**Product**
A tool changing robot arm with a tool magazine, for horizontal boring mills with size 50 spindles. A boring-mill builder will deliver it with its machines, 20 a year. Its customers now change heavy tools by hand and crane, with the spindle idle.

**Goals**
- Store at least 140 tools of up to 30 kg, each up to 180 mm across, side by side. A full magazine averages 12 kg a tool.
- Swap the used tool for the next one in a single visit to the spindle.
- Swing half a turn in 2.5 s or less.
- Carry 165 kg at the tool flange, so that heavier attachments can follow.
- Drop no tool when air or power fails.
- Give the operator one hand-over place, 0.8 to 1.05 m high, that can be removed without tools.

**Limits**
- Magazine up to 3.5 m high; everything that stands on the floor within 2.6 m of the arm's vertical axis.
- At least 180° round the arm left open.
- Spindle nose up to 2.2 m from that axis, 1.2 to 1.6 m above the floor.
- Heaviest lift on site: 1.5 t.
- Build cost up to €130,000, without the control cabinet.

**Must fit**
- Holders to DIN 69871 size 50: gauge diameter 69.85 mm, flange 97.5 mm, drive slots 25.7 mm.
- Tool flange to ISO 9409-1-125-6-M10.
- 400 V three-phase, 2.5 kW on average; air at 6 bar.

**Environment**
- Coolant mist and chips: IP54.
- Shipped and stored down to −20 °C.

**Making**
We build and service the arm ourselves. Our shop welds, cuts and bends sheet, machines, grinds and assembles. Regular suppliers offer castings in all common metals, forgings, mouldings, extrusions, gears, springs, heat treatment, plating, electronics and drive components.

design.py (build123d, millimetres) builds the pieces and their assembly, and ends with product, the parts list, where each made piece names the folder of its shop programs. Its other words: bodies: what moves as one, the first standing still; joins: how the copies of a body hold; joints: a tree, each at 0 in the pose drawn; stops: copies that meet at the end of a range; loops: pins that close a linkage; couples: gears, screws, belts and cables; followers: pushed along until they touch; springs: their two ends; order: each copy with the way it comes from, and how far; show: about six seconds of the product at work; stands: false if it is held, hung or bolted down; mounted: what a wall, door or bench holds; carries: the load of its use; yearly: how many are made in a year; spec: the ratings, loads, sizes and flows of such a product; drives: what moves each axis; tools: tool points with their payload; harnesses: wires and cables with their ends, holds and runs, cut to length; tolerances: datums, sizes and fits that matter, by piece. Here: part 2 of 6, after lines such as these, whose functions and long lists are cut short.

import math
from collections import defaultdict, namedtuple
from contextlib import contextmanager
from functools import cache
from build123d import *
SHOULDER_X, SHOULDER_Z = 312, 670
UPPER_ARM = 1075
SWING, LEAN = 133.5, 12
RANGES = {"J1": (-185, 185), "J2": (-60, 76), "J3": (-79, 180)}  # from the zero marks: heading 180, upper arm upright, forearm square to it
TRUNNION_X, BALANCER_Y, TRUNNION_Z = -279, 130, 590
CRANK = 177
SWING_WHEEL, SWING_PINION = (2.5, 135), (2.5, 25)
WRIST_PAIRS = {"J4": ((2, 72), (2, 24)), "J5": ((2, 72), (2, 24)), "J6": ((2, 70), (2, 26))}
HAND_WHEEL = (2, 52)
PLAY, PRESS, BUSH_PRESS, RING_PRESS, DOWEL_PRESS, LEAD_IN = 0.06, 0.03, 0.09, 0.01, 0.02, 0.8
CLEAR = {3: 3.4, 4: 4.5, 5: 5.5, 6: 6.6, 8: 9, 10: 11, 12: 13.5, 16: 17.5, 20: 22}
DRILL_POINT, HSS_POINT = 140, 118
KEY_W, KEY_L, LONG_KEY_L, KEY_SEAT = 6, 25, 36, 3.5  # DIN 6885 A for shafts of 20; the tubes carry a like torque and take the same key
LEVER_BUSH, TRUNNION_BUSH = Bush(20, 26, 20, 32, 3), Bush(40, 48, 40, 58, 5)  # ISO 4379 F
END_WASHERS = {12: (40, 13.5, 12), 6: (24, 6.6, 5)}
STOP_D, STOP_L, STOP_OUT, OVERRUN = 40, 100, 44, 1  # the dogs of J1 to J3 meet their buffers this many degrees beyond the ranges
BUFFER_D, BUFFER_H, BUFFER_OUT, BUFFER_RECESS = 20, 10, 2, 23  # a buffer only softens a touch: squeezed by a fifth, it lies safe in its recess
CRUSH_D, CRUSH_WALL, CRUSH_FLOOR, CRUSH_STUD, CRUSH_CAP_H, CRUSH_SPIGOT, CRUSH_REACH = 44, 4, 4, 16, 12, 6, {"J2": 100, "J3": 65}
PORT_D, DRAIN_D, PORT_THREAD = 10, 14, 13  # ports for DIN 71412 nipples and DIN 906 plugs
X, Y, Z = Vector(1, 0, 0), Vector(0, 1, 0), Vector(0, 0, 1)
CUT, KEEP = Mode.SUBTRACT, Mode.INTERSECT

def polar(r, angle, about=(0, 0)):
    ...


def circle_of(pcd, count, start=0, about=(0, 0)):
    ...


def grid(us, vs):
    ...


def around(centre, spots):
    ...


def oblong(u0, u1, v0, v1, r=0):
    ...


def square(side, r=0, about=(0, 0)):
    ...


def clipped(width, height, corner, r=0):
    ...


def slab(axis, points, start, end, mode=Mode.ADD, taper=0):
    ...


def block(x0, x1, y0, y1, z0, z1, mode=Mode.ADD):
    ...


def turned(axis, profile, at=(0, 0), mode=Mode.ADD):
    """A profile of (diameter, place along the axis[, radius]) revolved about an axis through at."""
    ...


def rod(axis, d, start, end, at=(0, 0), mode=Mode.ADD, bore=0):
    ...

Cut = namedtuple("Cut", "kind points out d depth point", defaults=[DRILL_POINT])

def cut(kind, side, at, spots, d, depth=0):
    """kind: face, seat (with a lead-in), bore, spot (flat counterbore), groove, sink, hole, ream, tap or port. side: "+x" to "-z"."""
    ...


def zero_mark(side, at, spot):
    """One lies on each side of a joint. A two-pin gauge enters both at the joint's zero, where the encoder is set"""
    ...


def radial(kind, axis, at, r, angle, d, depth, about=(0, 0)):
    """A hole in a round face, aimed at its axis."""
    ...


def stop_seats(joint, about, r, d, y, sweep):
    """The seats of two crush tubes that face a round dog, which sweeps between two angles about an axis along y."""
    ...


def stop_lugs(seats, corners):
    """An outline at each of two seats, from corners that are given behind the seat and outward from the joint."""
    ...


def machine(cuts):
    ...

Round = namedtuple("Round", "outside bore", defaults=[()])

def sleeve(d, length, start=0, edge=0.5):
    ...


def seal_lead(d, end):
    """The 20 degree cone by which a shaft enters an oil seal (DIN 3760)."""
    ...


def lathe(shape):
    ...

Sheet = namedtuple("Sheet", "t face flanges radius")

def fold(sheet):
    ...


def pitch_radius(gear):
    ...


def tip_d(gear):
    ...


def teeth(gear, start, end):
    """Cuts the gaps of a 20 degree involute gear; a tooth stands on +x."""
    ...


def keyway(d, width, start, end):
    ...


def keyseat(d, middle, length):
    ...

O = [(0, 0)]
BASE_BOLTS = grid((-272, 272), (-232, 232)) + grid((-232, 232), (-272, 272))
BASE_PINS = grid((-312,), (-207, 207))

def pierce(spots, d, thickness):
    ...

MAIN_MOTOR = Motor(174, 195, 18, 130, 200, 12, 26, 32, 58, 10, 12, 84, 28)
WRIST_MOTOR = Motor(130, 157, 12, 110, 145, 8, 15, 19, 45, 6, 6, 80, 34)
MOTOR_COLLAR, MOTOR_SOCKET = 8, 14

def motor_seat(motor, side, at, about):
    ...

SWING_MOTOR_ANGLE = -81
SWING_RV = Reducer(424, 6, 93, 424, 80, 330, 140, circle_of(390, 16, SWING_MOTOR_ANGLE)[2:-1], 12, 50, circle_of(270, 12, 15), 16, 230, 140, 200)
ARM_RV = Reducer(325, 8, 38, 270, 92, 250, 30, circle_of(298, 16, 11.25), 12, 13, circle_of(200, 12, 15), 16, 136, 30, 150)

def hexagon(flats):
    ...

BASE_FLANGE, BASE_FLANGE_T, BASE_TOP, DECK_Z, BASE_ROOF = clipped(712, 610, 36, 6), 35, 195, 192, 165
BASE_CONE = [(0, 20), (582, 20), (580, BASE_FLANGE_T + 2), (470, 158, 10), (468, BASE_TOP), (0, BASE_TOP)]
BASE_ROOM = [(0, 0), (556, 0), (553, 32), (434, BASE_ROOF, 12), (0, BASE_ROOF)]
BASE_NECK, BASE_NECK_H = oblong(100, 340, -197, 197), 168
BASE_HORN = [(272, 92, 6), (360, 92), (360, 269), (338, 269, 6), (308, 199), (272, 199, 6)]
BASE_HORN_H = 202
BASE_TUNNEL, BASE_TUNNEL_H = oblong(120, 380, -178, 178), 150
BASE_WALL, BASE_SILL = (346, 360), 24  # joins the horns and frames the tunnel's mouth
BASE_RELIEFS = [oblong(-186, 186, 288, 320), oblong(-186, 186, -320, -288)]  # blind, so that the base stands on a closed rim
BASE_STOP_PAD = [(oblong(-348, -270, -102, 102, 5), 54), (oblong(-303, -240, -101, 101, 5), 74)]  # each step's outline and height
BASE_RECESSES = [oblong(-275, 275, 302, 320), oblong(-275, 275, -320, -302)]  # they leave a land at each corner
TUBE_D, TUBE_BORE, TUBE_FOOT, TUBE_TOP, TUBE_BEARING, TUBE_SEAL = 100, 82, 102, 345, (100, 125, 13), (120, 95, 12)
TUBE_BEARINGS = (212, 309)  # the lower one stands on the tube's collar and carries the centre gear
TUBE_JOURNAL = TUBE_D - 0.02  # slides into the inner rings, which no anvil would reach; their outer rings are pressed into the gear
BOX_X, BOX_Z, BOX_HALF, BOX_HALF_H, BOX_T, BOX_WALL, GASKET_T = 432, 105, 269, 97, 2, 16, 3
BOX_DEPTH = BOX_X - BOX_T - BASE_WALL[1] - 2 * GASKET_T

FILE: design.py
BOX_RIM = (BOX_HALF - BOX_WALL / 2, BOX_HALF_H - BOX_WALL / 2)
BOX_SCREWS = grid((-235, -110, 110, 235), (-BOX_RIM[1], BOX_RIM[1]))
PLATE_SCREWS = grid((-BOX_RIM[0], -135, 0, 135, BOX_RIM[0]), (-BOX_RIM[1], BOX_RIM[1])) + grid((-BOX_RIM[0], BOX_RIM[0]), (0,))
CLAMP_W, CLAMP_L, CLAMP_T, CLAMP_SPOT, LOOM_D, CLAMP_SCREWS = 74, 44, 33, 7, 43, grid((0,), (-30, 30))
SWING_LOOM_D, BASE_CLAMP = 36, (240, 100)
TURRET_D, TURRET_Z, TURRET_DECK = 490, 280, 348
# J1 turns more than once round, so its pin tips a lever over, which leans on a horn of the base at either side, right behind the pin.
# In an overrun the soft pin bends until it lies along the lever, and is then renewed
SWING_STOP_R, CRASH_PIN_D, CRASH_PIN_SEAT, CRASH_PIN_OUT, WING_Z = 285, 52, 75, 80, 290
CRASH_PIN = Round(sleeve(CRASH_PIN_D - PLAY, CRASH_PIN_OUT + CRASH_PIN_SEAT, -CRASH_PIN_OUT))
CRASH_PIN_CUTS = [cut("tap", "+z", CRASH_PIN_SEAT, O, 10, 26)]
STOP_PIVOT_Z, STOP_LEVER_L, STOP_LEVER_W, STOP_SHOULDER = 92, 164, 40, 50  # bright square bar: with two collars and a washer it has 1 of end play
STOP_FACE_Y, STOP_FRONT_Y = 245, 297  # the pin's middle stays over the lever's width from first touch to last, so it never pushes along the pivot
STOP_LEVER_CUTS = [cut("seat", "+z", STOP_LEVER_W, O, LEVER_BUSH.d - PRESS, STOP_LEVER_W + 0.5)]
STOP_REACH = polar(SWING_STOP_R, RANGES["J1"][1] + OVERRUN - 180)[1] + CRASH_PIN_D / 2  # from the pivot to where the pin's end bears on the lever's flank
STOP_RISE = WING_Z - CRASH_PIN_OUT - STOP_PIVOT_Z
STOP_LEAN = math.degrees(math.atan2(STOP_REACH, STOP_RISE) + math.asin(STOP_LEVER_W / 2 / math.hypot(STOP_REACH, STOP_RISE)))
STOP_VEE = [polar(along, 90 - STOP_LEAN, polar(STOP_LEVER_W / 2 + BUFFER_OUT, -STOP_LEAN, (0, STOP_PIVOT_Z))) for along in (0, 116, 160)]
STOP_BLOCK = [(-100, 30), (100, 30), (150, 120, 20), (150, 184), (-150, 184), (-150, 120, 20)]
STOP_HORNS = [*STOP_BLOCK[3:5], (-132, BASE_HORN_H, 8), (132, BASE_HORN_H, 8)]
STOP_BACKING = [(280, 30), (205, 70), (205, 110), (215, 122), (200, BASE_ROOF + 2), (280, BASE_ROOF + 2)]
BASE_BUFFERS = [Cut("tap", [Vector(s * x, STOP_FACE_Y + 18, z)], (-s * X).rotate(Axis.Y, s * STOP_LEAN), 6, 12)
                for x, z in [polar(BUFFER_H - BUFFER_OUT, -STOP_LEAN, STOP_VEE[1])] for s in (1, -1)]
# J1's oil leaves the floor of its room by a gallery that runs between two of the reducer's screws to the outside wall
DRAIN_R, DRAIN_Z, DRAIN_RIB, BASE_RIM_R = 62, 176, 32, 235
BASE_DRAIN = radial("port", "z", DRAIN_Z, BASE_RIM_R, SWING, DRAIN_D, BASE_RIM_R - DRAIN_R)
SWING_MARK = -45  # the angle of J1's zero marks from the arm's heading
BASE_EARTH, LUG_T = cut("tap", "-z", BASE_TUNNEL_H, [(305, 150)], 6, 14), 0.8  # a bare spot for a ring lug
# A tinned strip lies under the nuts of all six power sockets and of three studs: for the base's wire, a socket's earth contact, and outside for the site's earth
EARTH_STUDS, SITE_EARTH, TOOTHED_WASHER, EARTH_WASHER = grid((-205,), (20, -12)), (-205, -42), (11, 6.4, 0.7), (12, 6.4, 1.6)
EARTH_STRIP, EARTH_STRIP_T = oblong(-218, -58, -54, 32, 3), 1.5
BASE_CUTS = [
    cut("hole", "-z", 0, BASE_BOLTS, CLEAR[20], BASE_FLANGE_T + 2), cut("face", "-z", 0, O, 1000), cut("ream", "-z", 0, BASE_PINS, 16.05, BASE_FLANGE_T + 3),
    cut("spot", "-z", BASE_ROOF - 1, [polar(135, SWING + a) for a in range(15, 360, 30)], 28, 3), BASE_EARTH, BASE_DRAIN, *BASE_BUFFERS,
    cut("tap", "-z", BASE_TUNNEL_H, around(BASE_CLAMP, CLAMP_SCREWS), 6, 13), cut("tap", "+x", BASE_WALL[1], around((0, BOX_Z), BOX_SCREWS), 6, 14),
    cut("spot", "+y", STOP_FACE_Y + 3, [(0, STOP_PIVOT_Z)], 42, 3), cut("tap", "+y", STOP_FACE_Y, [(0, STOP_PIVOT_Z)], 16, 26), radial("ream", "z", 180, BASE_RIM_R, 180 + SWING_MARK, 6, 8),
    cut("hole", "+z", DECK_Z, [polar(DRAIN_R, SWING)], 11, DECK_Z - DRAIN_Z)._replace(point=HSS_POINT),
    cut("face", "+z", BASE_TOP, O, 480), cut("seat", "+z", BASE_TOP, O, SWING_RV.carrier + PLAY, BASE_TOP - DECK_Z),
    cut("seat", "+z", DECK_Z, O, TUBE_FOOT, DECK_Z - BASE_ROOF + 1),
    cut("hole", "+z", DECK_Z, [polar(135, SWING + a) for a in range(15, 360, 30)], CLEAR[16], DECK_Z - BASE_ROOF + 1),
    cut("spot", "+z", BASE_FLANGE_T + 1, BASE_BOLTS, 40, 2),
]
# The seal's track is hardened and ground, and is smaller than the bearings, which pass over it untouched.
CABLE_TUBE = Round([*sleeve(TUBE_FOOT + BUSH_PRESS, DECK_Z - BASE_ROOF, BASE_ROOF)[:2], (TUBE_FOOT + BUSH_PRESS, DECK_Z), (TUBE_D + 8, DECK_Z), (TUBE_D + 8, TUBE_BEARINGS[0]),
                    (TUBE_JOURNAL, TUBE_BEARINGS[0]), (TUBE_JOURNAL, 323), (TUBE_SEAL[1], 326), *seal_lead(TUBE_SEAL[1], TUBE_TOP)],
                   sleeve(TUBE_BORE, TUBE_TOP - BASE_ROOF, BASE_ROOF, -2))
# The liner hangs in the tube's foot and loses its grip in the cold, so a bead at the end of its shank snaps into a groove
LINER_D, LINER_SHANK, LINER_BEAD_D = TUBE_BORE + BUSH_PRESS, 22, TUBE_BORE + 0.8
LINER_GROOVE_D, LINER_GROOVE_W, LINER_GROOVE_END = LINER_BEAD_D + 0.4, 5, 26.8  # from the tube's foot
TUBE_LINER = Round([(TUBE_BORE + 10, -8), (TUBE_BORE + 10, 0), (LINER_BEAD_D, 0), (LINER_BEAD_D, LINER_SHANK + 2), (TUBE_BORE - 2, 30)],
                   [(TUBE_BORE + 8, -8), (TUBE_BORE - 12, -8, 9), (TUBE_BORE - 12, 30, 4), (TUBE_BORE - 3, 30)])
BOX_FACE = oblong(-BOX_HALF, BOX_HALF, -BOX_HALF_H, BOX_HALF_H, 3)
BOX_ROOM = oblong(BOX_WALL - BOX_HALF, BOX_HALF - BOX_WALL, BOX_WALL - BOX_HALF_H, BOX_HALF_H - BOX_WALL, 6)
BOX_PAD, BOX_GRIP = 3, 50
BOX_BLANKS = [cut("tap", "+y", BOX_HALF_H + BOX_PAD, grid((-250, 250), (22, 44)), 5, 12),  # spare threads for a cable cover, closed with screws
              *(cut("tap", side, s * (BOX_HALF + BOX_PAD), grid((-35, 25), (40,)), 5, 12) for side, s in (("+x", 1), ("-x", -1)))]
BOX_CUTS = [cut("face", "-z", 0, O, 600), cut("face", "+z", BOX_DEPTH, O, 600), cut("hole", "-z", 0, BOX_SCREWS, CLEAR[6], BOX_DEPTH + 1),
            cut("spot", "-z", 0, BOX_SCREWS, 11, BOX_DEPTH - BOX_GRIP), cut("tap", "-z", 0, PLATE_SCREWS, 5, 12), *BOX_BLANKS, *(c._replace(kind="sink", d=11.25) for c in BOX_BLANKS)]
POWER_SOCKETS, SOCKET_THREAD, SOCKET_REACH = grid((-155, -115, -75), (-35, 10)), 20, 14  # one for each motor
INLET, INLET_SCREWS = (-25, -10), grid((-16, 16), (-51.5, 51.5))  # for the signals: a heavy-duty housing of size 16 B
AIR_INLET = (20, -10)
SPARE_ENTRIES = grid((-180, -130), (60,))  # for the glands of further cables, closed with plugs
BATTERY_AT, BATTERY_SCREWS, BATTERY_LID_SCREWS = (162, 28), grid((-79, 79), (-41, 41)), grid((-58, 0, 58), (-41, 41))
BATTERY_LID, LID_GASKET_T = clipped(168, 94, 18, 3), 1.5
CELL_D, CELL_L, CELL_PITCH, CELL_PLAY = 34.2, 61.5, 35.5, 0.2  # IEC LR20 at its largest
CELLS_AT, BATTERY_HALF, BATTERY_DEPTH = [(k - 1.5) * CELL_PITCH for k in range(4)], 2 * CELL_PITCH + 3, 35
BOARD, BOARD_T, BOARD_SCREWS, STANDOFF = oblong(-36, 36, -22, 22, 2), 1.6, grid((-31, 31), (-17, 17)), 10
BACKUP_BOARD_AT = (75, -48)


@cache
def base_body():
    with BuildPart() as body:
        slab("z", BASE_FLANGE, 0, BASE_FLANGE_T, taper=1.5)
        turned("z", BASE_CONE)
        slab("z", BASE_NECK, 20, BASE_NECK_H, taper=1)
        for side in (1, -1):
            slab("z", [(p[0], side * p[1], *p[2:]) for p in BASE_HORN], 0, BASE_HORN_H, taper=1)
        for pad, top in BASE_STOP_PAD:
            slab("z", pad, 20, top, taper=2)
        for recess in BASE_RECESSES:
            slab("z", recess, 0, BASE_FLANGE_T, CUT)
        slab("y", STOP_BLOCK, 200, STOP_FRONT_Y)
        slab("y", STOP_HORNS, STOP_FACE_Y - 2, STOP_FRONT_Y)
        turned("z", BASE_ROOM, mode=CUT)
        with BuildSketch(Plane((*polar(DRAIN_R - 14, SWING), DRAIN_Z), z_dir=BASE_DRAIN.out)):
            Circle(DRAIN_RIB / 2)
        extrude(amount=BASE_DRAIN.depth)
        slab("x", STOP_BACKING, -70, 70)
        slab("y", [*STOP_VEE[::2], *((-x, z) for x, z in STOP_VEE[::-2])], STOP_FACE_Y - 2, STOP_FRONT_Y, CUT)
        rod("y", STOP_LEVER_W + 16, STOP_FACE_Y - 2, STOP_FRONT_Y, (0, STOP_PIVOT_Z), CUT)
        rod("y", LEVER_BUSH.collar, STOP_FACE_Y - 2, STOP_FACE_Y + 3, (0, STOP_PIVOT_Z))
        machine([Cut("spot", [c.points[0] + c.out * BUFFER_H], c.out, BUFFER_RECESS + 2, BUFFER_H) for c in BASE_BUFFERS])
        slab("z", BASE_TUNNEL, 0, BASE_TUNNEL_H, CUT, taper=1.5)
        block(*BASE_WALL, -BOX_HALF, BOX_HALF, 0, BASE_HORN_H)
        slab("x", oblong(-174, 174, BASE_SILL, BASE_TUNNEL_H), *BASE_WALL, CUT)
        block(BASE_WALL[0] - 10, BASE_WALL[1], -180, 180, 0, BASE_SILL)
        for relief in BASE_RELIEFS:
            slab("z", relief, 0, 10, CUT, taper=3)
    return body.part


def make_base():
    with BuildPart() as base:
        add(base_body())
        machine(BASE_CUTS)
    return base.part


def make_cable_tube():
    with BuildPart() as tube:
        lathe(CABLE_TUBE)
        rod("z", LINER_GROOVE_D, BASE_ROOF + LINER_GROOVE_END - LINER_GROOVE_W, BASE_ROOF + LINER_GROOVE_END, mode=CUT)
    return tube.part


def make_tube_liner():
    with BuildPart() as liner:
        lathe(TUBE_LINER)
        rod("z", LINER_BEAD_D + 1, 0, LINER_SHANK, mode=CUT, bore=LINER_D)
    return liner.part


def stop_lever_body():
    with BuildPart() as body:
        with BuildSketch():
            SlotCenterPoint((STOP_LEVER_L / 2, 0), (0, 0), STOP_LEVER_W)
        extrude(amount=STOP_LEVER_W)
    return body.part


def make_stop_lever():
    with BuildPart() as lever:
        add(stop_lever_body())
        machine(STOP_LEVER_CUTS)
    return lever.part


def make_crash_pin():
    with BuildPart() as pin:
        lathe(CRASH_PIN)
        machine(CRASH_PIN_CUTS)
    return pin.part


CRUSH_BORE = CRUSH_D - 2 * CRUSH_WALL
CRUSH_LENGTHS = {joint: reach - CRUSH_CAP_H - BUFFER_OUT for joint, reach in CRUSH_REACH.items()}
CRUSH_TUBES = {joint: Round([(13, -CRUSH_STUD), (16, 1.5 - CRUSH_STUD), (16, 0), *sleeve(CRUSH_D, length)],
                            [(0, -CRUSH_STUD), (0, CRUSH_FLOOR), (CRUSH_BORE, CRUSH_FLOOR), *sleeve(CRUSH_BORE, length, edge=-0.5)[2:]]) for joint, length in CRUSH_LENGTHS.items()}
CRUSH_CAP = Round([(CRUSH_BORE - 1, -CRUSH_SPIGOT), (CRUSH_BORE + BUSH_PRESS, 0.5 - CRUSH_SPIGOT), (CRUSH_BORE + BUSH_PRESS, 0), *sleeve(CRUSH_D, CRUSH_CAP_H)])
CRUSH_CAP_FLOOR = CRUSH_CAP_H + BUFFER_OUT - BUFFER_H
CRUSH_CAP_CUTS = [cut("spot", "+z", CRUSH_CAP_H, O, BUFFER_RECESS, BUFFER_H - BUFFER_OUT), cut("tap", "+z", CRUSH_CAP_FLOOR, O, 6, 13)]


def crush_tube(joint):
    with BuildPart() as tube:
        lathe(CRUSH_TUBES[joint])
    return tube.part


def make_j2_crush_tube():
    return crush_tube("J2")


def make_j3_crush_tube():
    return crush_tube("J3")


def make_crush_cap():
    with BuildPart() as cap:
        lathe(CRUSH_CAP)
        machine(CRUSH_CAP_CUTS)
    return cap.part


def make_box_gasket():
    """Drawn as the screws squeeze it, by a quarter."""
    with BuildPart() as gasket:
        slab("z", BOX_FACE, 0, GASKET_T)
        slab("z", BOX_ROOM, 0, GASKET_T, CUT)
        pierce(BOX_SCREWS + PLATE_SCREWS, CLEAR[6], GASKET_T)
    return gasket.part


def connector_box_body():
    with BuildPart() as body:
        slab("z", BOX_FACE, 0, BOX_DEPTH)
        for s in (1, -1):
            block(s * 215, s * 264, 0, BOX_HALF_H + BOX_PAD, 12, 56)
            block(s * 95, s * 135, 0, BOX_HALF_H + BOX_PAD, 34, 56)
            block(0, s * (BOX_HALF + BOX_PAD), -92, 45, 26, 56)
        slab("z", BOX_ROOM, 0, BOX_DEPTH, CUT)
    return body.part


def make_connector_box():
    with BuildPart() as box:
        add(connector_box_body())
        machine(BOX_CUTS)
    return box.part


def make_connector_plate():
    with BuildPart() as plate:
        slab("z", BOX_FACE, 0, BOX_T)
        pierce(PLATE_SCREWS, CLEAR[5], BOX_T)
        pierce(POWER_SOCKETS + SPARE_ENTRIES, SOCKET_THREAD + 0.3, BOX_T)
        slab("z", oblong(INLET[0] - 18, INLET[0] + 18, INLET[1] - 43, INLET[1] + 43, 2), 0, BOX_T, CUT)
        pierce(around(INLET, INLET_SCREWS), CLEAR[4], BOX_T)
        pierce([AIR_INLET], 16.5, BOX_T)
        pierce([*EARTH_STUDS, SITE_EARTH], CLEAR[6], BOX_T)
        slab("z", oblong(BATTERY_AT[0] - 2 * CELL_PITCH, BATTERY_AT[0] + 2 * CELL_PITCH, BATTERY_AT[1] - 32, BATTERY_AT[1] + 32, 1), 0, BOX_T, CUT)
        pierce(around(BATTERY_AT, BATTERY_SCREWS + BATTERY_LID_SCREWS), CLEAR[4], BOX_T)
        pierce(around(BACKUP_BOARD_AT, BOARD_SCREWS), CLEAR[3], BOX_T)
    return plate.part


def make_earth_strip():
    with BuildPart() as strip:
        slab("z", EARTH_STRIP, 0, EARTH_STRIP_T)
        pierce(POWER_SOCKETS, SOCKET_THREAD + 0.3, EARTH_STRIP_T)
        pierce([*EARTH_STUDS, SITE_EARTH], CLEAR[6], EARTH_STRIP_T)
    return strip.part


def make_power_socket():
    with BuildPart() as socket:
        slab("z", hexagon(27), -4, 0)
        rod("z", 23, -22, -4, bore=19)
        rod("z", SOCKET_THREAD, 0, SOCKET_REACH)
    return socket.part


def make_entry_plug():
    with BuildPart() as plug:
        slab("z", hexagon(24), -16, 0)
        rod("z", SOCKET_THREAD, 0, SOCKET_REACH)
    return plug.part


def make_inlet():
    with BuildPart() as inlet:
        slab("z", oblong(-22, 22, -57, 57, 4), -8, 0)
        slab("z", oblong(-19, 19, -45, 45, 4), -24, -8)
        slab("z", oblong(-16, 16, -42, 42, 2), -24, -10, CUT)
        slab("z", oblong(-17, 17, -42, 42, 2), 0, 10)
        machine([cut("spot", "+z", 0, INLET_SCREWS, 4, 8)])
    return inlet.part


def make_air_inlet():
    with BuildPart() as union:
        slab("z", hexagon(20), -12, 0)
        rod("z", 16, 0, 18)
        rod("z", 6, -12, 18, mode=CUT)
    return union.part


def make_battery_box():
    with BuildPart() as box:
        slab("z", oblong(-85, 85, -47, 47, 4), 0, 10)
        slab("z", oblong(-BATTERY_HALF, BATTERY_HALF, -36, 36, 4), 0, BATTERY_DEPTH)
        for u in CELLS_AT:
            block(u - (CELL_D + CELL_PLAY) / 2, u + (CELL_D + CELL_PLAY) / 2, -CELL_L / 2, CELL_L / 2, 0, CELL_D + CELL_PLAY - BOX_T, CUT)
        pierce(BATTERY_SCREWS + BATTERY_LID_SCREWS, 4, 10)
    return box.part


def make_battery_lid():
    """The cells are changed from outside, with the drives live and the connector box shut."""
    with BuildPart() as lid:
        slab("z", BATTERY_LID, 0, BOX_T)
        pierce(BATTERY_LID_SCREWS, CLEAR[4], BOX_T)
    return lid.part


def make_lid_gasket():
    """Drawn as the screws squeeze it, by a quarter; its middle keeps the cells in."""
    with BuildPart() as gasket:
        slab("z", BATTERY_LID, 0, LID_GASKET_T)
        pierce(BATTERY_LID_SCREWS, CLEAR[4], LID_GASKET_T)
    return gasket.part


def make_backup_board():
    with BuildPart() as board:
        slab("z", BOARD, 0, BOARD_T)
        pierce(BOARD_SCREWS, 3.2, BOARD_T)
    return board.part


# Turret: x forward, y to the left, the same origin as the base.
SHOULDER, TRUNNION = (SHOULDER_X, SHOULDER_Z), (TRUNNION_X, TRUNNION_Z)
SWING_CASE_TOP = DECK_Z + SWING_RV.back
SWING_GEAR_Z, SWING_GEAR_W, SWING_KEY, GEAR_ROOM_TOP = 297, 25, 14, 328
SWING_MOTOR_AT, SWING_MOTOR_Z = polar(pitch_radius(SWING_WHEEL) + pitch_radius(SWING_PINION), SWING_MOTOR_ANGLE), 430
LEFT_CHEEK_Y, RIGHT_CHEEK_Y = (318, 375), (-108, -58)
CHEEK_BACK = [(-263, 652, 48), (-358, 618, 44), (-212, 393)]
LEFT_CHEEK = [(-212, 290), (140, 290), (140, 385), (50, 440), (-70, 440, 90), *CHEEK_BACK]
RIGHT_CHEEK = [(-212, 330), (215, 330), (440, 545), (235, 752), *CHEEK_BACK]
# The left horn carries half the balancer's pull. Its front flange runs on between two pockets, down to the crash pin's boss
LEFT_CHEEK_POCKETS = [[(-186, TURRET_DECK), (-20, TURRET_DECK, 10), (-205, 545, 15), (-250, 510, 15), (-186, 405)],
                      [(14, TURRET_DECK), (114, TURRET_DECK), (114, 480), (-100, 480)]]
RIGHT_CHEEK_POCKET = [(-186, 362, 10), (205, 362, 10), (205, 520), (140, 702, 10), (-215, 628, 15), (-240, 505, 15), (-186, 410)]
TURRET_WINGS = [(-212, 140, 100, 320, 290, TURRET_DECK), (-140, 60, -316, -150, 296, 324), (20, 44, -316, -265, 320, 420),
                (-212, -188, 130, 320, 340, 393), (116, 140, 200, 320, 340, 380)]
TURRET_WING_POCKET = oblong(-190, 118, 252, 352, 8)
TURRET_PADS = [(33, 140, 370, 383, 292, 338), (-139, -52, 370, 383, 386, 438), (-212, -183, 370, 383, 393, 490), (-212, -113, 370, 383, 290, 335),
               (-220, -205, 103, 205, 290, 358), (-134, -44, -96, -58, 640, 702), (205, 255, -108, -58, 740, 800), (124, 160, -95, -24, 610, 716)]
SHOULDER_FACE, SHOULDER_MOTOR_Y = 25, RIGHT_CHEEK_Y[0] - 4
SHOULDER_OUT = SHOULDER_FACE + ARM_RV.back
SHOULDER_RING = [(0, SHOULDER_FACE), (372, SHOULDER_FACE, 4), (372, -22, 8), (310, -62, 10), (240, -70), (240, SHOULDER_MOTOR_Y), (0, SHOULDER_MOTOR_Y)]
# The buttress under the shoulder stands on the deck and on its rim, and its foot flares out sideways. J1's rated torque gives 45 MPa at most, its peak 110
SHOULDER_RIB, SHOULDER_RIB_Y = [(204, WING_Z), (262, WING_Z, 20), (446, 545), (400, 560), (204, 540)], SHOULDER_FACE - 13
RIB_FOOT = [(0, WING_Z), (84, WING_Z), (84, TURRET_DECK), (SHOULDER_RIB_Y, TURRET_DECK, 70), (SHOULDER_RIB_Y, 420), (0, 420)]
RIB_FOOT_PLAN = [(204, 0), (360, 0), (360, SHOULDER_RIB_Y), (226, 84), (204, 84)]
RIB_POCKET = [(236, 372, 6), (252, 372, 6), (350, 480, 8), (236, 480, 12)]
CABLE_WINDOW = (165, 390)
DECK_CLAMP, DECK_CLAMP_Z = (113, -20), 395
TUBE_CAP, TUBE_CAP_T, TUBE_CAP_SCREWS, TUBE_CAP_HOLE = oblong(-74, 74, -57, 57, 14), 3, grid((-62, 62), (-42, 42)), 50
TURRET_CLAMP, TURRET_CLAMP_Z = (160, 336), 395
GUARD_SCREWS = [(75, 408), (118, 384)]
PIN_D, PIN_TIP, PIN_HEAD, PIN_HEAD_T, PIN_SCREWS = 40, 36, 74, 8, circle_of(57, 3, 90)
# J1's gears and reducer run in oil. It is filled at the motor's boss, with the vent in the deck open, up to the plug in the rim: half way up the wheel and 16 under the tube's seal.
# J2's grease comes in through the upper arm's hub, passes the reducer and leaves at the top of the motor's boss
OIL_LEVEL = radial("port", "z", 316, TURRET_D / 2, SWING_MOTOR_ANGLE + 124, PORT_D, 73)

TURRET_VENTS = [cut("port", "+z", TURRET_DECK, [(-90, -30)], PORT_D, 24), cut("port", "-x", SWING_MOTOR_AT[0] - 76, [(SWING_MOTOR_AT[1], 372)], PORT_D, 18), OIL_LEVEL,
                cut("port", "+z", SHOULDER_Z + 120, [(SHOULDER_X, -90)], PORT_D, 63)]
TURRET_MOUNTS = cut("tap", "+z", TURRET_DECK, [(165, -145), (70, 195)], 5, 10)
CRASH_PIN_AT, CRASH_BOSS_TOP = (0, SWING_STOP_R), WING_Z + CRASH_PIN_SEAT + 12
SWING_STOP = [cut("seat", "-z", WING_Z, [CRASH_PIN_AT], CRASH_PIN_D, CRASH_PIN_SEAT), cut("hole", "+z", CRASH_BOSS_TOP, [CRASH_PIN_AT], CLEAR[10], 14)]
SHOULDER_STOP, SHOULDER_MARK = (215, 342), 12  # radius and angle of the pin on the upper arm; the angle of the zero marks
TURRET_STOP_Y = SHOULDER_RIB_Y + 3 + CRUSH_D / 2
TURRET_STOPS = stop_seats("J2", SHOULDER, SHOULDER_STOP[0], STOP_D, TURRET_STOP_Y, [SHOULDER_STOP[1] - a for a in RANGES["J2"]])
STOP_LUG = [(0, -62), (0, 23), (18, 23), (36, -5), (36, -100)]
STOP_WEB = [(-110, -45), (-10, 23), *STOP_LUG[2:4], (36, -130)]  # ties the lug into the ring, beside the tube
LUG_TOP = oblong(360, 402, 920, 935, 2)  # a flat on the upper lug, which the turret stands on while its underside is machined
# The lands for the collars of the balancer's bushes are back-faced through the pins' bores
LAND_HALF, THRUST_PLAY = 185, 0.25
TRUNNION_LANDS = [cut("face", side, BALANCER_Y + s * LAND_HALF, [TRUNNION], TRUNNION_BUSH.collar) for side, s in (("-y", 1), ("+y", -1))]
# Four M16 swivel hoist rings or two fork pockets go here, in place of the plugs. With J2 and J3 at -60 the arm's weight lies midway between them
LIFTING_Z, LIFTING_BOSS, LIFTING_SPOT = 313, 46, 3
LIFTING_POINTS = [cut("tap", side, y, grid(xs, (LIFTING_Z,)), 16, 28) for side, y, xs in (("+y", TURRET_PADS[0][3], (-162, 86)), ("-y", TURRET_WINGS[1][2] + LIFTING_SPOT, (-115, 37)))]


def arm_reducer_seat(face, about):
    return [cut("face", "+y", face, [about], 380), cut("seat", "+y", face, [about], ARM_RV.body + PLAY, 14), cut("tap", "+y", face, around(about, ARM_RV.case_holes), 12, 27)]


def arm_reducer_room(face, motor_y):
    floor = face + ARM_RV.back - ARM_RV.end - 18
    return [(0, face), (ARM_RV.body - 6, face), (ARM_RV.body - 6, face - 13), (ARM_RV.body + 5, face - 13), (ARM_RV.body + 5, floor, 12), (120, floor), (120, motor_y), (0, motor_y)]


def pin_seat(side, at, about, depth):
    inward = -PIN_HEAD_T if side == "+y" else PIN_HEAD_T
    return [cut("bore", side, at, [about], PIN_HEAD + 1, PIN_HEAD_T), cut("seat", side, at + inward, [about], PIN_D, depth),
            cut("tap", side, at + inward, around(about, PIN_SCREWS), 6, 14)]


TURRET_CLAMPING = [cut("hole", "+z", TURRET_DECK, [polar(229, a) for a in (24, 33, 50, 73, 95, 115, 165, 185, 215, 225, 325)], 8, 72),
                   cut("hole", "-y", RIGHT_CHEEK_Y[0], [(-130, 600), (-60, 500), (30, 640), (90, 490)], 8, 20)]
TURRET_CUTS = [
    *TURRET_CLAMPING,
    cut("face", "+y", TURRET_PADS[0][3], O, 1200), cut("seat", "-z", TURRET_Z, O, SWING_RV.flange + PLAY, SWING_CASE_TOP - TURRET_Z),
    cut("tap", "-z", SWING_CASE_TOP, SWING_RV.case_holes, 12, 31), cut("seat", "-z", GEAR_ROOM_TOP, O, TUBE_SEAL[0], TUBE_SEAL[2]),
    cut("face", "+z", SWING_MOTOR_Z, [SWING_MOTOR_AT], 260), *motor_seat(MAIN_MOTOR, "+z", SWING_MOTOR_Z, SWING_MOTOR_AT),
    cut("tap", "+z", TURRET_CLAMP_Z, around(TURRET_CLAMP, CLAMP_SCREWS), 6, 14), *TURRET_VENTS, TURRET_MOUNTS,
    cut("tap", "+z", TURRET_PADS[5][5], grid((-118, -66), (-77,)), 8, 14),
    cut("tap", "+z", DECK_CLAMP_Z, around(DECK_CLAMP, CLAMP_SCREWS), 6, 14), cut("tap", "+z", TURRET_DECK, TUBE_CAP_SCREWS, 5, 10),
    *SWING_STOP, *TURRET_STOPS, radial("ream", "z", 300, TURRET_D / 2, SWING_MARK, 6, 8), radial("ream", "y", 0, SHOULDER_RING[1][0] / 2, SHOULDER_MARK, 6, 8, SHOULDER),
    *(Cut("bore", [p - Y * LIFTING_SPOT], -Y, LIFTING_BOSS + 4, LIFTING_SPOT) for p in LIFTING_POINTS[1].points), *LIFTING_POINTS,
    *arm_reducer_seat(SHOULDER_FACE, SHOULDER), *pin_seat("+y", LEFT_CHEEK_Y[1], TRUNNION, 62), cut("tap", "+y", LEFT_CHEEK_Y[1], GUARD_SCREWS, 6, 18),
    cut("face", "-y", SHOULDER_MOTOR_Y, [SHOULDER], 250), *motor_seat(MAIN_MOTOR, "-y", SHOULDER_MOTOR_Y, SHOULDER),
    *pin_seat("-y", 2 * BALANCER_Y - LEFT_CHEEK_Y[1], TRUNNION, 62),
]
LOOM_GUARD = Sheet(4, [(40, 440), (60, 396), (120, 368), (205, 396), (180, 478)], [((180, 478), (40, 440), 69, 90)], 4)


def shoulder_rib():
    with BuildPart(mode=Mode.PRIVATE) as rib:
        slab("x", RIB_FOOT, SHOULDER_RIB[0][0], SHOULDER_RIB[2][0])
        slab("z", RIB_FOOT_PLAN, WING_Z, SHOULDER_Z, KEEP)
        slab("y", SHOULDER_RIB, 0, TURRET_D / 2, KEEP)
        slab("y", SHOULDER_RIB, RIGHT_CHEEK_Y[0], SHOULDER_RIB_Y)
        slab("y", RIB_POCKET, RIGHT_CHEEK_Y[1], TURRET_D / 2, CUT)
    return rib.part


@cache
def turret_body():
    with BuildPart() as body:
        turned("z", [(0, TURRET_Z), (TURRET_D, TURRET_Z), (TURRET_D, TURRET_DECK, 5), (0, TURRET_DECK)])
        slab("y", LEFT_CHEEK, *LEFT_CHEEK_Y)
        for pocket in LEFT_CHEEK_POCKETS:
            slab("y", pocket, LEFT_CHEEK_Y[0], LEFT_CHEEK_Y[1] - 15, CUT)
        slab("y", RIGHT_CHEEK, *RIGHT_CHEEK_Y)
        slab("y", RIGHT_CHEEK_POCKET, RIGHT_CHEEK_Y[0] + 18, RIGHT_CHEEK_Y[1], CUT)
        rod("y", 84, 2 * BALANCER_Y - LEFT_CHEEK_Y[1], RIGHT_CHEEK_Y[0], TRUNNION)
        for sizes in TURRET_WINGS + TURRET_PADS:
            block(*sizes)
        slab("y", [(116, 345), (140, 345), (184, 380), (184, TURRET_CLAMP_Z), (116, TURRET_CLAMP_Z)], 296, LEFT_CHEEK_Y[1])
        slab("z", TURRET_WING_POCKET, 290, TURRET_DECK - 16, CUT)
        slab("z", square(MAIN_MOTOR.side + 8, 14, SWING_MOTOR_AT), SWING_MOTOR_Z - 36, SWING_MOTOR_Z - 2)
        slab("z", square(MAIN_MOTOR.side, 10, SWING_MOTOR_AT), SWING_MOTOR_Z - 2, SWING_MOTOR_Z)
        rod("z", 152, TURRET_Z, SWING_MOTOR_Z - 30, SWING_MOTOR_AT)
        add(shoulder_rib())
        turned("y", SHOULDER_RING, SHOULDER)
        for web, lug in zip(stop_lugs(TURRET_STOPS, STOP_WEB), stop_lugs(TURRET_STOPS, STOP_LUG)):
            slab("y", web, -22, SHOULDER_RIB_Y)
            slab("y", lug, SHOULDER_RIB_Y, TURRET_STOP_Y + CRUSH_D / 2)
        slab("y", LUG_TOP, -22, TURRET_STOP_Y + CRUSH_D / 2)
        block(-CRASH_PIN_D - 5, CRASH_PIN_D + 5, TURRET_D / 2, LEFT_CHEEK_Y[1], WING_Z, TURRET_DECK)
        turned("z", [(0, TURRET_DECK), (2 * CRASH_PIN_D, TURRET_DECK), (2 * CRASH_PIN_D - 6, CRASH_BOSS_TOP, 8), (0, CRASH_BOSS_TOP)], CRASH_PIN_AT)
        for land, cheek in zip(TRUNNION_LANDS, (LEFT_CHEEK_Y[0], RIGHT_CHEEK_Y[1])):
            rod("y", land.d, land.points[0].Y, cheek, TRUNNION)
        for x, y, z in LIFTING_POINTS[0].points:
            block(x - 32, x + 32, y - LIFTING_BOSS, LEFT_CHEEK_Y[1], WING_Z, TURRET_DECK)
        for x, y, z in LIFTING_POINTS[1].points:
            rod("y", LIFTING_BOSS, y - LIFTING_SPOT, y + 48, (x, z))
        slab("z", oblong(DECK_CLAMP[0] - 14, DECK_CLAMP[0] + 14, DECK_CLAMP[1] - 46, DECK_CLAMP[1] + 40, 5), TURRET_DECK, DECK_CLAMP_Z)
        turned("y", arm_reducer_room(SHOULDER_FACE, SHOULDER_MOTOR_Y), SHOULDER, CUT)
        rod("z", tip_d(SWING_WHEEL) + 6, TURRET_Z, GEAR_ROOM_TOP, mode=CUT)
        rod("z", TUBE_D + 6, TURRET_Z, TURRET_DECK, mode=CUT)
        rod("z", MAIN_MOTOR.pilot - 8, SWING_GEAR_Z - 5, SWING_MOTOR_Z, SWING_MOTOR_AT, CUT)
        rod("y", 70, *RIGHT_CHEEK_Y, CABLE_WINDOW, CUT)
    return body.part


def make_turret():
    with BuildPart() as turret:
        add(turret_body())
        machine(TURRET_CUTS)
    return turret.part


def make_loom_guard():
    with BuildPart() as guard:
        fold(LOOM_GUARD)
        pierce(GUARD_SCREWS, CLEAR[6], LOOM_GUARD.t)
    return guard.part


CLAMP_CUTS = [cut("hole", "+z", CLAMP_T, CLAMP_SCREWS, CLEAR[6], CLAMP_T + 1), cut("spot", "+z", CLAMP_T, CLAMP_SCREWS, 11, CLAMP_SPOT)]


def clamp_half(bore):
    """Two of these close round the loom, which runs along x."""
    with BuildPart() as clamp:
        block(-CLAMP_L / 2, CLAMP_L / 2, -CLAMP_W / 2, CLAMP_W / 2, 0, CLAMP_T)
        rod("x", bore, -CLAMP_L, CLAMP_L, mode=CUT)
        machine(CLAMP_CUTS)
    return clamp.part


def make_loom_clamp():
    return clamp_half(LOOM_D)


def make_swing_clamp():
    return clamp_half(SWING_LOOM_D)


def make_tube_cap():
    """Turns with the turret, closes the cable tube and keeps the loom on the axis, off the tube's rim."""
    with BuildPart() as cap:
        slab("z", TUBE_CAP, 0, TUBE_CAP_T)
        pierce(O, TUBE_CAP_HOLE, TUBE_CAP_T)
        pierce(TUBE_CAP_SCREWS, CLEAR[5], TUBE_CAP_T)
    return cap.part


# Spur gears: blank, module and teeth, where the teeth begin and end, shaft and key
# They run at up to 10.8 m/s and 450 MPa on the flanks at rated torque. Their teeth are induction-hardened, and their bores are then ground true to them.
Gear = namedtuple("Gear", "blank size start end shaft key")


def wheel(size, width, shaft, key=KEY_W, press=PRESS, edge=0.5):
    return Gear(Round([(tip_d(size), 0), (tip_d(size), width)], sleeve(shaft - press, width, edge=-edge)), size, 0, width, shaft, key)


def wrist_wheel(joint, width, nose, inner=None):
    """The hub is pressed on against the shaft's bearing, and is the track of its oil seal. Seal and bearing of the inner shaft sit in the wheel itself."""
    shaft, size, hub = SHAFTS[joint], WRIST_PAIRS[joint][0], HUB_SEALS[joint][1]
    length, bore = bearing_at(shaft) - shaft.wheel, shaft.d - PRESS
    rim = [(tip_d(size), 0), (tip_d(size), width), (hub, width), *seal_lead(hub, length - 1), (nose, length)]
    if inner:
        seat, floor, (seal, _, depth) = SHAFTS[inner].bearing[1] - RING_PRESS, SHAFTS[inner].shoulder - shaft.wheel, HUB_SEALS[inner]
        mouth = [(seal + 1, 0), (seal, 0.5), (seal, depth), *sleeve(seat, floor, depth, -0.5)[:2]] if seal > seat + 1 else sleeve(seat, floor, edge=-0.5)[:2]
        blank = Round(rim, [*mouth, (seat, floor), (bore, floor), (bore, length - 0.5), (bore + 1, length)])
    else:
        back = GEARBOX_FLOOR - shaft.wheel
        blank = Round([(shaft.d + 5, back), (hub, back + 2), (hub, 0), *rim], sleeve(bore, length - back, back, -0.5))
    return Gear(blank, size, 0, width, shaft.d, KEY_W)


def bearing_at(shaft):
    return shaft.shoulder - shaft.bearing[2]


def washer_seat(motor):
    """The end washer draws a pinion against the motor's collar here, just beyond the shaft's end."""
    return motor.reach - MOTOR_COLLAR + 3


def pinion(size, width, length, motor, hub):
    bore = sleeve(motor.shaft + 0.02, washer_seat(motor), edge=-0.5)
    if length > washer_seat(motor):
        bore += [(END_WASHERS[motor.end_screw][0] + 2, z) for z in (washer_seat(motor), length)]
    return Gear(Round([(hub - 1, 0), (hub, 0.5), (hub, length - width), (tip_d(size), length - width), (tip_d(size), length)], bore), size, length - width, length, motor.shaft, motor.key)


WRIST_MOTOR_X, GEARBOX_FLOOR, WHEEL_W, HAND_WHEEL_W, SOCKET_L, STUB_D = 115, 139, 20, 18, 42, 20
BIG_BEARING, NECK_BEARING, MID_BEARING = (60, 78, 10), (60, 85, 13), (40, 68, 15)  # bore, outside, width
FLOOR_BEARING, CROSS_BEARING, IDLER_BEARING, NEEDLE = (STUB_D, 32, 7), (STUB_D, 47, 14), (STUB_D, 52, 15), (STUB_D, 37, 25)
# Along the forearm. Bearings and hubs form one stack between the forearm and the floor of the gearbox
Shaft = namedtuple("Shaft", "d bore start end shoulder bearing wheel")
SHAFTS = {"J4": Shaft(60, 46, 237, 941, 275, BIG_BEARING, 189), "J5": Shaft(40, 26, 192, 1072, 235, MID_BEARING, 166),
          "J6": Shaft(STUB_D, 0, GEARBOX_FLOOR - FLOOR_BEARING[2], 1120, 190, CROSS_BEARING, 143)}
SOCKET_GAP = 2  # the front ends of the two tubes float this far off the floors of their sockets
# Oil seals to DIN 3760: outside, shaft, width. These three shut the gearbox's oil in, ahead of the bearings, and run on the wheels' hardened and ground hubs.
# The J6 wheel's keyway is closed with sealant
HUB_SEALS = {"J4": (110, 85, 12), "J5": (75, 60, 8), "J6": (47, 35, 7)}
GEARS = {
    "Swing wheel": wheel(SWING_WHEEL, SWING_GEAR_W, SWING_RV.sun, SWING_KEY, 2 * PRESS, 0.2),
    "Swing pinion": pinion(SWING_PINION, SWING_GEAR_W + 2, SWING_MOTOR_Z - MOTOR_COLLAR - SWING_GEAR_Z + 1, MAIN_MOTOR, 56),
    "J4 wheel": wrist_wheel("J4", WHEEL_W, 67, "J5"), "J5 wheel": wrist_wheel("J5", WHEEL_W, 49, "J6"), "J6 wheel": wrist_wheel("J6", 16, 28),
    **{f"{j} pinion": pinion(WRIST_PAIRS[j][1], WHEEL_W, s.wheel + WHEEL_W - WRIST_MOTOR_X - MOTOR_COLLAR, WRIST_MOTOR, 36) for j, s in SHAFTS.items()},
    "Cross wheel": wheel(HAND_WHEEL, HAND_WHEEL_W, STUB_D),
}


def spur_gear(gear):
    with BuildPart() as part:
        lathe(gear.blank)
        teeth(gear.size, gear.start, gear.end)
        keyway(gear.shaft, gear.key, gear.blank.bore[0][1], gear.blank.bore[-1][1])
    return part.part


def make_swing_wheel():
    return spur_gear(GEARS["Swing wheel"])


def make_swing_pinion():
    return spur_gear(GEARS["Swing pinion"])


def make_j4_wheel():
    return spur_gear(GEARS["J4 wheel"])


def make_j5_wheel():
    return spur_gear(GEARS["J5 wheel"])


def make_j6_wheel():
    return spur_gear(GEARS["J6 wheel"])


def make_j4_pinion():
    return spur_gear(GEARS["J4 pinion"])


def make_j5_pinion():
    return spur_gear(GEARS["J5 pinion"])


def make_j6_pinion():
    return spur_gear(GEARS["J6 pinion"])


def make_cross_wheel():
    return spur_gear(GEARS["Cross wheel"])


def key_places(shaft):
    return (bearing_at(shaft) - 1 - KEY_L / 2, KEY_L), (shaft.end - SOCKET_L / 2, LONG_KEY_L)


def shaft_blank(shaft):
    """A journal for the bearing and the wheel, and one that slides in its socket."""
    (d, bore, start, end, shoulder, *_), neck = shaft, shaft.end - SOCKET_L - 1
    outside = [(d - 1, start), (d + RING_PRESS, start + 0.5), (d + RING_PRESS, shoulder), (d + 2, shoulder), (d + 2, neck), (d - 0.02, neck), (d - 0.02, end - 1), (d - 2, end)]
    return Round(outside, bore and sleeve(bore, end - start, start, -0.5) or ())


def drive_shaft(shaft):
    with BuildPart() as part:
        lathe(shaft_blank(shaft))
        for middle, length in key_places(shaft):
            keyseat(shaft.d, middle, length)
    return part.part


def make_j4_shaft():
    return drive_shaft(SHAFTS["J4"])


def make_j5_shaft():
    return drive_shaft(SHAFTS["J5"])


def make_j6_shaft():
    return drive_shaft(SHAFTS["J6"])


# Upper arm: the origin on J2, z toward the elbow.
ELBOW = (0, UPPER_ARM)
ARM_OUT, ARM_WALL, ARM_EDGE = 310, 11, 9
HUB_D, HUB_IN, HUB_OUT = 370, SHOULDER_OUT - 3, 250
ELBOW_FACE = 180
ELBOW_OUT = ELBOW_FACE + ARM_RV.back
TOP_HUB_D, TOP_HUB_IN = 324, ELBOW_OUT - 3
ARM_BACK = [(-160, 60), (-92, 150), (-50, 260), (-41, 500), (-53, 685), (-72, 810), (-110, 920), (-148, 1020)]  # x, z
ARM_FRONT = [(170, 60), (200, 200), (205, 320), (201, 500), (194, 755), (180, 940), (156, 1085)]
ARM_INNER = [(64, 40), (66, 170), (73, 280), (110, 500), (158, 685), (195, 810), (216, 910), (222, 1100)]  # y, z
ARM_CREASE = [(HUB_OUT - 4, 40), (HUB_OUT - 4, 95), (ARM_OUT, 200)]
LUG = polar(CRANK, math.degrees(math.atan2(TRUNNION_Z - SHOULDER_Z, TRUNNION_X - SHOULDER_X)))
LUG_D, LUG_OUT, EYE_T = 92, 288, 50
LUG_WEB = [(-190, 20), (-120, 110), (-120, -125), (-185, -68)]
CAP_D, CAP_SCREWS, CAP_T = 272, circle_of(254, 4, 45), 8
SHOULDER_CAP_Y, ELBOW_CAP_Y, BOLT_WEB = 172, 294, 30
SHOULDER_DISH = [(0, SHOULDER_OUT + BOLT_WEB + 2), (236, SHOULDER_OUT + BOLT_WEB + 2, 3), (236, SHOULDER_CAP_Y), (CAP_D + 4, SHOULDER_CAP_Y), (CAP_D + 6, 190, 40), (330, HUB_OUT), (372, ARM_OUT + 5), (0, ARM_OUT + 5)]
ELBOW_DISH = [(0, ELBOW_OUT + BOLT_WEB + 2), (236, ELBOW_OUT + BOLT_WEB + 2, 3), (236, ELBOW_CAP_Y), (CAP_D + 4, ELBOW_CAP_Y), (CAP_D + 22, ARM_OUT + 3), (0, ARM_OUT + 3)]
ARM_BOSSES = [(165, 779), (-54, 888), (-30, 775), (174, 319), (178, 222), (153, 930)]
ARM_CLAMPS, ARM_CLAMP_Y = [(22, 176), (66, 914)], ARM_OUT + 4
STRAP_T, STRAP_DROP = 6, 55
STRAP_CUTS = [cut("tap", "+z", STRAP_T, around((-STRAP_DROP, 0), CLAMP_SCREWS), 6, STRAP_T + 3)]
LOOM_SLOTS = [(74, 372), (66, 722)]
SHOULDER_PIN = cut("seat", "-y", HUB_IN + 2, [polar(*SHOULDER_STOP)], STOP_D - PRESS, STOP_L - STOP_OUT)
ELBOW_BOSS, ELBOW_BOSS_D, ELBOW_BOSS_Y = (134, 130), 166, (132, 174)  # the elbow housing's round boss is the dog of J3's stop
STOP_LEDGE_Y = (135, 220)  # on the arm's inner face
ARM_STOPS = stop_seats("J3", ELBOW, math.hypot(*ELBOW_BOSS), ELBOW_BOSS_D, STOP_LEDGE_Y[0] + CRUSH_D / 2, [math.degrees(math.atan2(*ELBOW_BOSS[::-1])) + a for a in RANGES["J3"]])
# Under each hub's cap, fresh grease enters the reducer from its output side
ARM_FILLS = [cut("port", "+y", face + BOLT_WEB + 2, [at], PORT_D, BOLT_WEB + 3) for face, at in ((SHOULDER_OUT, O[0]), (ELBOW_OUT, ELBOW))]
ARM_CUTS = [
    cut("hole", "-y", SHOULDER_OUT, ARM_RV.out_holes, CLEAR[16], BOLT_WEB + 3), cut("hole", "-y", ELBOW_OUT, around(ELBOW, ARM_RV.out_holes), CLEAR[16], BOLT_WEB + 3),
    cut("face", "-y", HUB_IN, O, 300), cut("seat", "-y", HUB_IN, O, ARM_RV.carrier + PLAY, 3),
    cut("face", "-y", TOP_HUB_IN, [ELBOW], 300), cut("seat", "-y", TOP_HUB_IN, [ELBOW], ARM_RV.carrier + PLAY, 3),
    cut("spot", "+y", SHOULDER_OUT + BOLT_WEB + 3, ARM_RV.out_holes, 27, 3), cut("spot", "+y", ELBOW_OUT + BOLT_WEB + 3, around(ELBOW, ARM_RV.out_holes), 27, 3),
    cut("tap", "+y", SHOULDER_CAP_Y, CAP_SCREWS, 6, 14), cut("tap", "+y", ELBOW_CAP_Y, around(ELBOW, CAP_SCREWS), 6, 14),
    *pin_seat("+y", LUG_OUT, LUG, 125), cut("seat", "-y", HUB_IN + 2, [LUG], PIN_TIP, 44), cut("tap", "+y", ARM_OUT + 10, ARM_BOSSES, 8, 12),
    cut("tap", "+y", ARM_CLAMP_Y, [(x + v, z) for x, z in ARM_CLAMPS for _, v in CLAMP_SCREWS], 6, 14),
    SHOULDER_PIN, *ARM_STOPS, *ARM_FILLS, radial("ream", "y", 90, HUB_D / 2, SHOULDER_MARK, 6, 8), zero_mark("+x", TOP_HUB_D / 2, (240, UPPER_ARM)),
]
SHOULDER_CAP = Round([(CAP_D - 1, 0), (CAP_D, 0.5), (CAP_D, CAP_T - 1), (CAP_D - 2, CAP_T), (178, CAP_T), (150, 33)], [(160, 0), (140, 25), (0, 25), (0, 33)])
ELBOW_CAP = Round([(120, -20), (160, 0), (CAP_D - 1, 0), (CAP_D, 0.5), (CAP_D, CAP_T), (238, CAP_T), (222, 17, 24), (200, 17)], [(0, -20), (0, -10), (104, -10), (142, 17)])


def arm_beam(wall):
    """The bowed box beam, or with a wall the room inside it."""
    with BuildPart(mode=Mode.PRIVATE) as beam:
        with BuildSketch(Plane.XZ):
            with BuildLine():
                back = Spline(*[(x + wall, z) for x, z in ARM_BACK])
                front = Spline(*[(x - wall, z) for x, z in ARM_FRONT])
                Line(back @ 0, front @ 0)
                Line(back @ 1, front @ 1)
            make_face()
        extrude(amount=ARM_OUT + 10, dir=Y)
        with BuildSketch(Plane.YZ):
            with BuildLine():
                inner = Spline(*[(y + wall, z) for y, z in ARM_INNER])
                outer = FilletPolyline(*[(y - wall, z + wall / 3) for y, z in ARM_CREASE], (ARM_OUT - wall, ARM_INNER[-1][1]), radius=30)
                Line(inner @ 0, outer @ 0)
                Line(inner @ 1, outer @ 1)
            make_face()
        extrude(amount=HUB_D, both=True, mode=KEEP)
        fillet([e for e in beam.edges() if e.bounding_box().size.Z > 20], ARM_EDGE)
        if wall:
            rod("y", HUB_D + 14, 0, ARM_OUT, mode=CUT)
            rod("y", TOP_HUB_D + 44, 0, ARM_OUT, ELBOW, CUT)
    return beam.part.solids().sort_by(SortBy.VOLUME)[-1]


@cache
def upper_arm_body():
    with BuildPart() as body:
        add(arm_beam(0))
        turned("y", [(0, HUB_IN), (286, HUB_IN), (292, HUB_IN + 2), (HUB_D, HUB_IN + 2, 6), (HUB_D, HUB_OUT, 6), (0, HUB_OUT)])
        turned("y", [(0, TOP_HUB_IN), (280, TOP_HUB_IN), (286, TOP_HUB_IN + 2), (TOP_HUB_D, TOP_HUB_IN + 2), (TOP_HUB_D, ARM_OUT + 2, 6), (0, ARM_OUT + 2)], ELBOW)
        slab("y", LUG_WEB, HUB_IN + 10, HUB_OUT - 8)
        slab("y", [polar(170, SHOULDER_STOP[1] - 22), *((*polar(250, SHOULDER_STOP[1] + a), 28) for a in (-6.5, 6.5)), polar(170, SHOULDER_STOP[1] + 22)], HUB_IN + 2, HUB_IN + SHOULDER_PIN.depth + 12)
        front, rear = stop_lugs(ARM_STOPS, [(0, -23), (0, 23), (130, 23)])
        slab("y", [*front[:2], (front[1][0] + 30, rear[2][1], 10), *rear[::-1]], *STOP_LEDGE_Y)
        turned("y", SHOULDER_DISH, mode=CUT)
        turned("y", ELBOW_DISH, ELBOW, CUT)
        turned("y", [(0, HUB_IN + 2), (LUG_D, HUB_IN + 2), (LUG_D, LUG_OUT, 3), (0, LUG_OUT)], LUG)
        rod("y", CAP_D + 3, SHOULDER_CAP_Y, 215, mode=CUT)
        slab("y", [(-260, 140), (-150, 130), (-135, 20, 30), (-126, -60, 30), (-110, -170), (-260, -170)], BALANCER_Y - EYE_T / 2 - 3, BALANCER_Y + EYE_T / 2 + 3, CUT)
        for x, z in ARM_CLAMPS:
            slab("y", oblong(x - 40, x + 40, z - 12, z + 44, 5) if z < UPPER_ARM / 2 else oblong(x - 40, x + 40, z - 70, z + 12, 5), ARM_OUT - 32, ARM_CLAMP_Y)
        for at in ARM_BOSSES:
            turned("y", [(0, ARM_OUT - 5), (24, ARM_OUT - 5), (19, ARM_OUT + 10), (0, ARM_OUT + 10)], at)
        add(arm_beam(ARM_WALL), mode=CUT)
        for x, z in LOOM_SLOTS:
            slab("y", oblong(x - 28, x + 28, z - 62, z + 62, 27), ARM_OUT - ARM_WALL - 5, ARM_OUT + 1, CUT)
    return body.part


def make_upper_arm():
    with BuildPart() as arm:
        add(upper_arm_body())
        machine(ARM_CUTS)
    return arm.part


def make_clamp_strap():
    with BuildPart() as strap:
        slab("z", oblong(-STRAP_DROP - CLAMP_L / 2, 12, -40, 40, 3), 0, STRAP_T)
        pierce(CLAMP_SCREWS, CLEAR[6], STRAP_T)
        machine(STRAP_CUTS)
    return strap.part


def sunk_holes(spots, d, thickness):
    return [cut("hole", "+z", thickness, spots, CLEAR[d], thickness + 1), cut("sink", "+z", thickness, spots, 2.25 * d)]


CAP_CUTS = sunk_holes(CAP_SCREWS, 6, CAP_T)


def make_shoulder_cap():
    with BuildPart() as cap:
        lathe(SHOULDER_CAP)
        machine(CAP_CUTS)
    return cap.part


def make_elbow_cap():
    with BuildPart() as cap:
        lathe(ELBOW_CAP)
        machine(CAP_CUTS)
    return cap.part


# Balancer: the origin between the trunnions, z toward the rod's eye, y along the trunnions.
LUG_AT = polar(CRANK, math.degrees(math.atan2(LUG[1], LUG[0])) + LEAN, SHOULDER)
ROD_REACH = math.dist(LUG_AT, TRUNNION)
CAN_D, CAN_BORE, CAN_BACK, CAN_MOUTH, CAN_FLANGE, LID_T = 276, 254, -162, 332, 32, 35
CAN = [(0, CAN_BACK), (CAN_D, CAN_BACK, 36), (CAN_D, CAN_MOUTH - 5), (0, CAN_MOUTH - 5)]
CAN_ROOM = [(0, CAN_BACK), (96, CAN_BACK), (96, CAN_BACK + 18), (CAN_BORE, CAN_BACK + 18, 22), (CAN_BORE, CAN_MOUTH), (0, CAN_MOUTH)]
CAN_COLLAR = [(0, 255), (CAN_D - 2, 255), (334, CAN_MOUTH - CAN_FLANGE), (334, CAN_MOUTH), (0, CAN_MOUTH)]  # the flange's corners run out into the can
LID_SPIGOT = 5
LID = clipped(CAN_D + 4, CAN_D + 4, 54, 12)
LID_SCREWS = grid((-120, 120), (-86, 86)) + grid((-86, 86), (-120, 120))
TRUNNION_HALF, PIVOT_BUSH = LAND_HALF - THRUST_PLAY - TRUNNION_BUSH.t, (48, PIN_D, 40)
PIVOT_SEAT = PIVOT_BUSH[0] - 2 * PRESS
PIVOT_PLAY = 0.13  # the press closes the bush by 0.05 and leaves 0.08
REAR_COVER_SCREWS = circle_of(120, 4, 45)
# Two screws jack the sliding plate forward while the pins are fitted or drawn. Backed off as drawn, they stop the free rod just short of its least reach
SPRING_JACKS, SPRING_JACK_L, SPRING_JACK_AT = circle_of(124, 2), 35, CAN_BACK - 9
CAN_CUTS = [
    cut("face", "+z", CAN_MOUTH, O, 400), cut("seat", "+z", CAN_MOUTH, O, CAN_BORE + 4 + PLAY, 6), cut("tap", "+z", CAN_MOUTH, LID_SCREWS, 12, CAN_FLANGE + 4),
    cut("tap", "-z", CAN_BACK, REAR_COVER_SCREWS, 6, 21), cut("tap", "-z", CAN_BACK, SPRING_JACKS, 12, 22),
    *[c for side, at in (("+y", TRUNNION_HALF), ("-y", -TRUNNION_HALF)) for c in (cut("face", side, at, O, 90), cut("seat", side, at, O, PIVOT_SEAT, TRUNNION_BUSH.length - 1))],
]
ROD_D, GUIDE_D, GUIDE_L, GUIDE_SUNK, WIPER = 50, 70, 110, 10, (60, 50, 7)
LID_PORT = cut("port", "+x", CAN_D / 2 + 2, [(0, 12)], PORT_D, CAN_D / 2 + 4 - GUIDE_D / 2)  # greases the rod through the bush
LID_CUTS = [cut("hole", "+z", LID_T, LID_SCREWS, CLEAR[12], LID_T + 1), cut("spot", "+z", LID_T, LID_SCREWS, 20, 13),
            cut("bore", "+z", LID_T, O, 92, GUIDE_SUNK), cut("seat", "+z", LID_T - GUIDE_SUNK, O, GUIDE_D, LID_T - 4), LID_PORT]
GUIDE_BUSH = Round([(GUIDE_D - 2, -GUIDE_L), (GUIDE_D + BUSH_PRESS, 2 - GUIDE_L), (GUIDE_D + BUSH_PRESS, 0), *sleeve(88, 8)],
                   [*sleeve(ROD_D + PLAY + BUSH_PRESS, GUIDE_L + 1, -GUIDE_L, -1), (WIPER[0], 1), (WIPER[0], 7.5), (WIPER[0] + 1, 8)])  # the bore closes by about the press
GUIDE_CUTS = [cut("hole", "+x", GUIDE_D / 2 + 1, [(0, LID_PORT.points[0].Z - LID_T + GUIDE_SUNK)], 5, 13)]
REAR_COVER = Round([(149, 0), (150, 0.5), (150, 16), (142, 22)])
REAR_COVER_CUTS = [*sunk_holes(REAR_COVER_SCREWS, 6, 22), cut("spot", "-z", 0, SPRING_JACKS, 14, 11)]
EYE_D, EYE_HALF, ROD_L, SLIDER_T = 78, 36, 500, 18
ROD_EYE = Round([(20, -EYE_HALF - 40), (24, -EYE_HALF - 38), (24, -EYE_HALF), (ROD_D + 4, -EYE_HALF), (EYE_D, 14 - EYE_HALF), (EYE_D, EYE_HALF - 22), (40, EYE_HALF)])
EYE_CUTS = [cut("seat", "+y", EYE_T / 2, O, PIVOT_SEAT, EYE_T + 1)]
BALANCER_ROD = Round([(20, -SLIDER_T - 24), (24, -SLIDER_T - 22), (24, 0), *sleeve(ROD_D, ROD_L, edge=1)])
ROD_CUTS = [cut("tap", "+z", ROD_L, O, 24, 46), cut("sink", "+z", ROD_L, O, 36)]
SLIDING_PLATE = Round([*sleeve(236, SLIDER_T, -SLIDER_T, 1), (196, 0), (196, 5), (150, 5), (150, 10), (112, 10), (112, 16), (108, 18)],
                      [(24.5, -SLIDER_T), (24.5, 0), (ROD_D + 2, 0), (ROD_D + 2, 18)])
Spring = namedtuple("Spring", "d wire coils free seat")
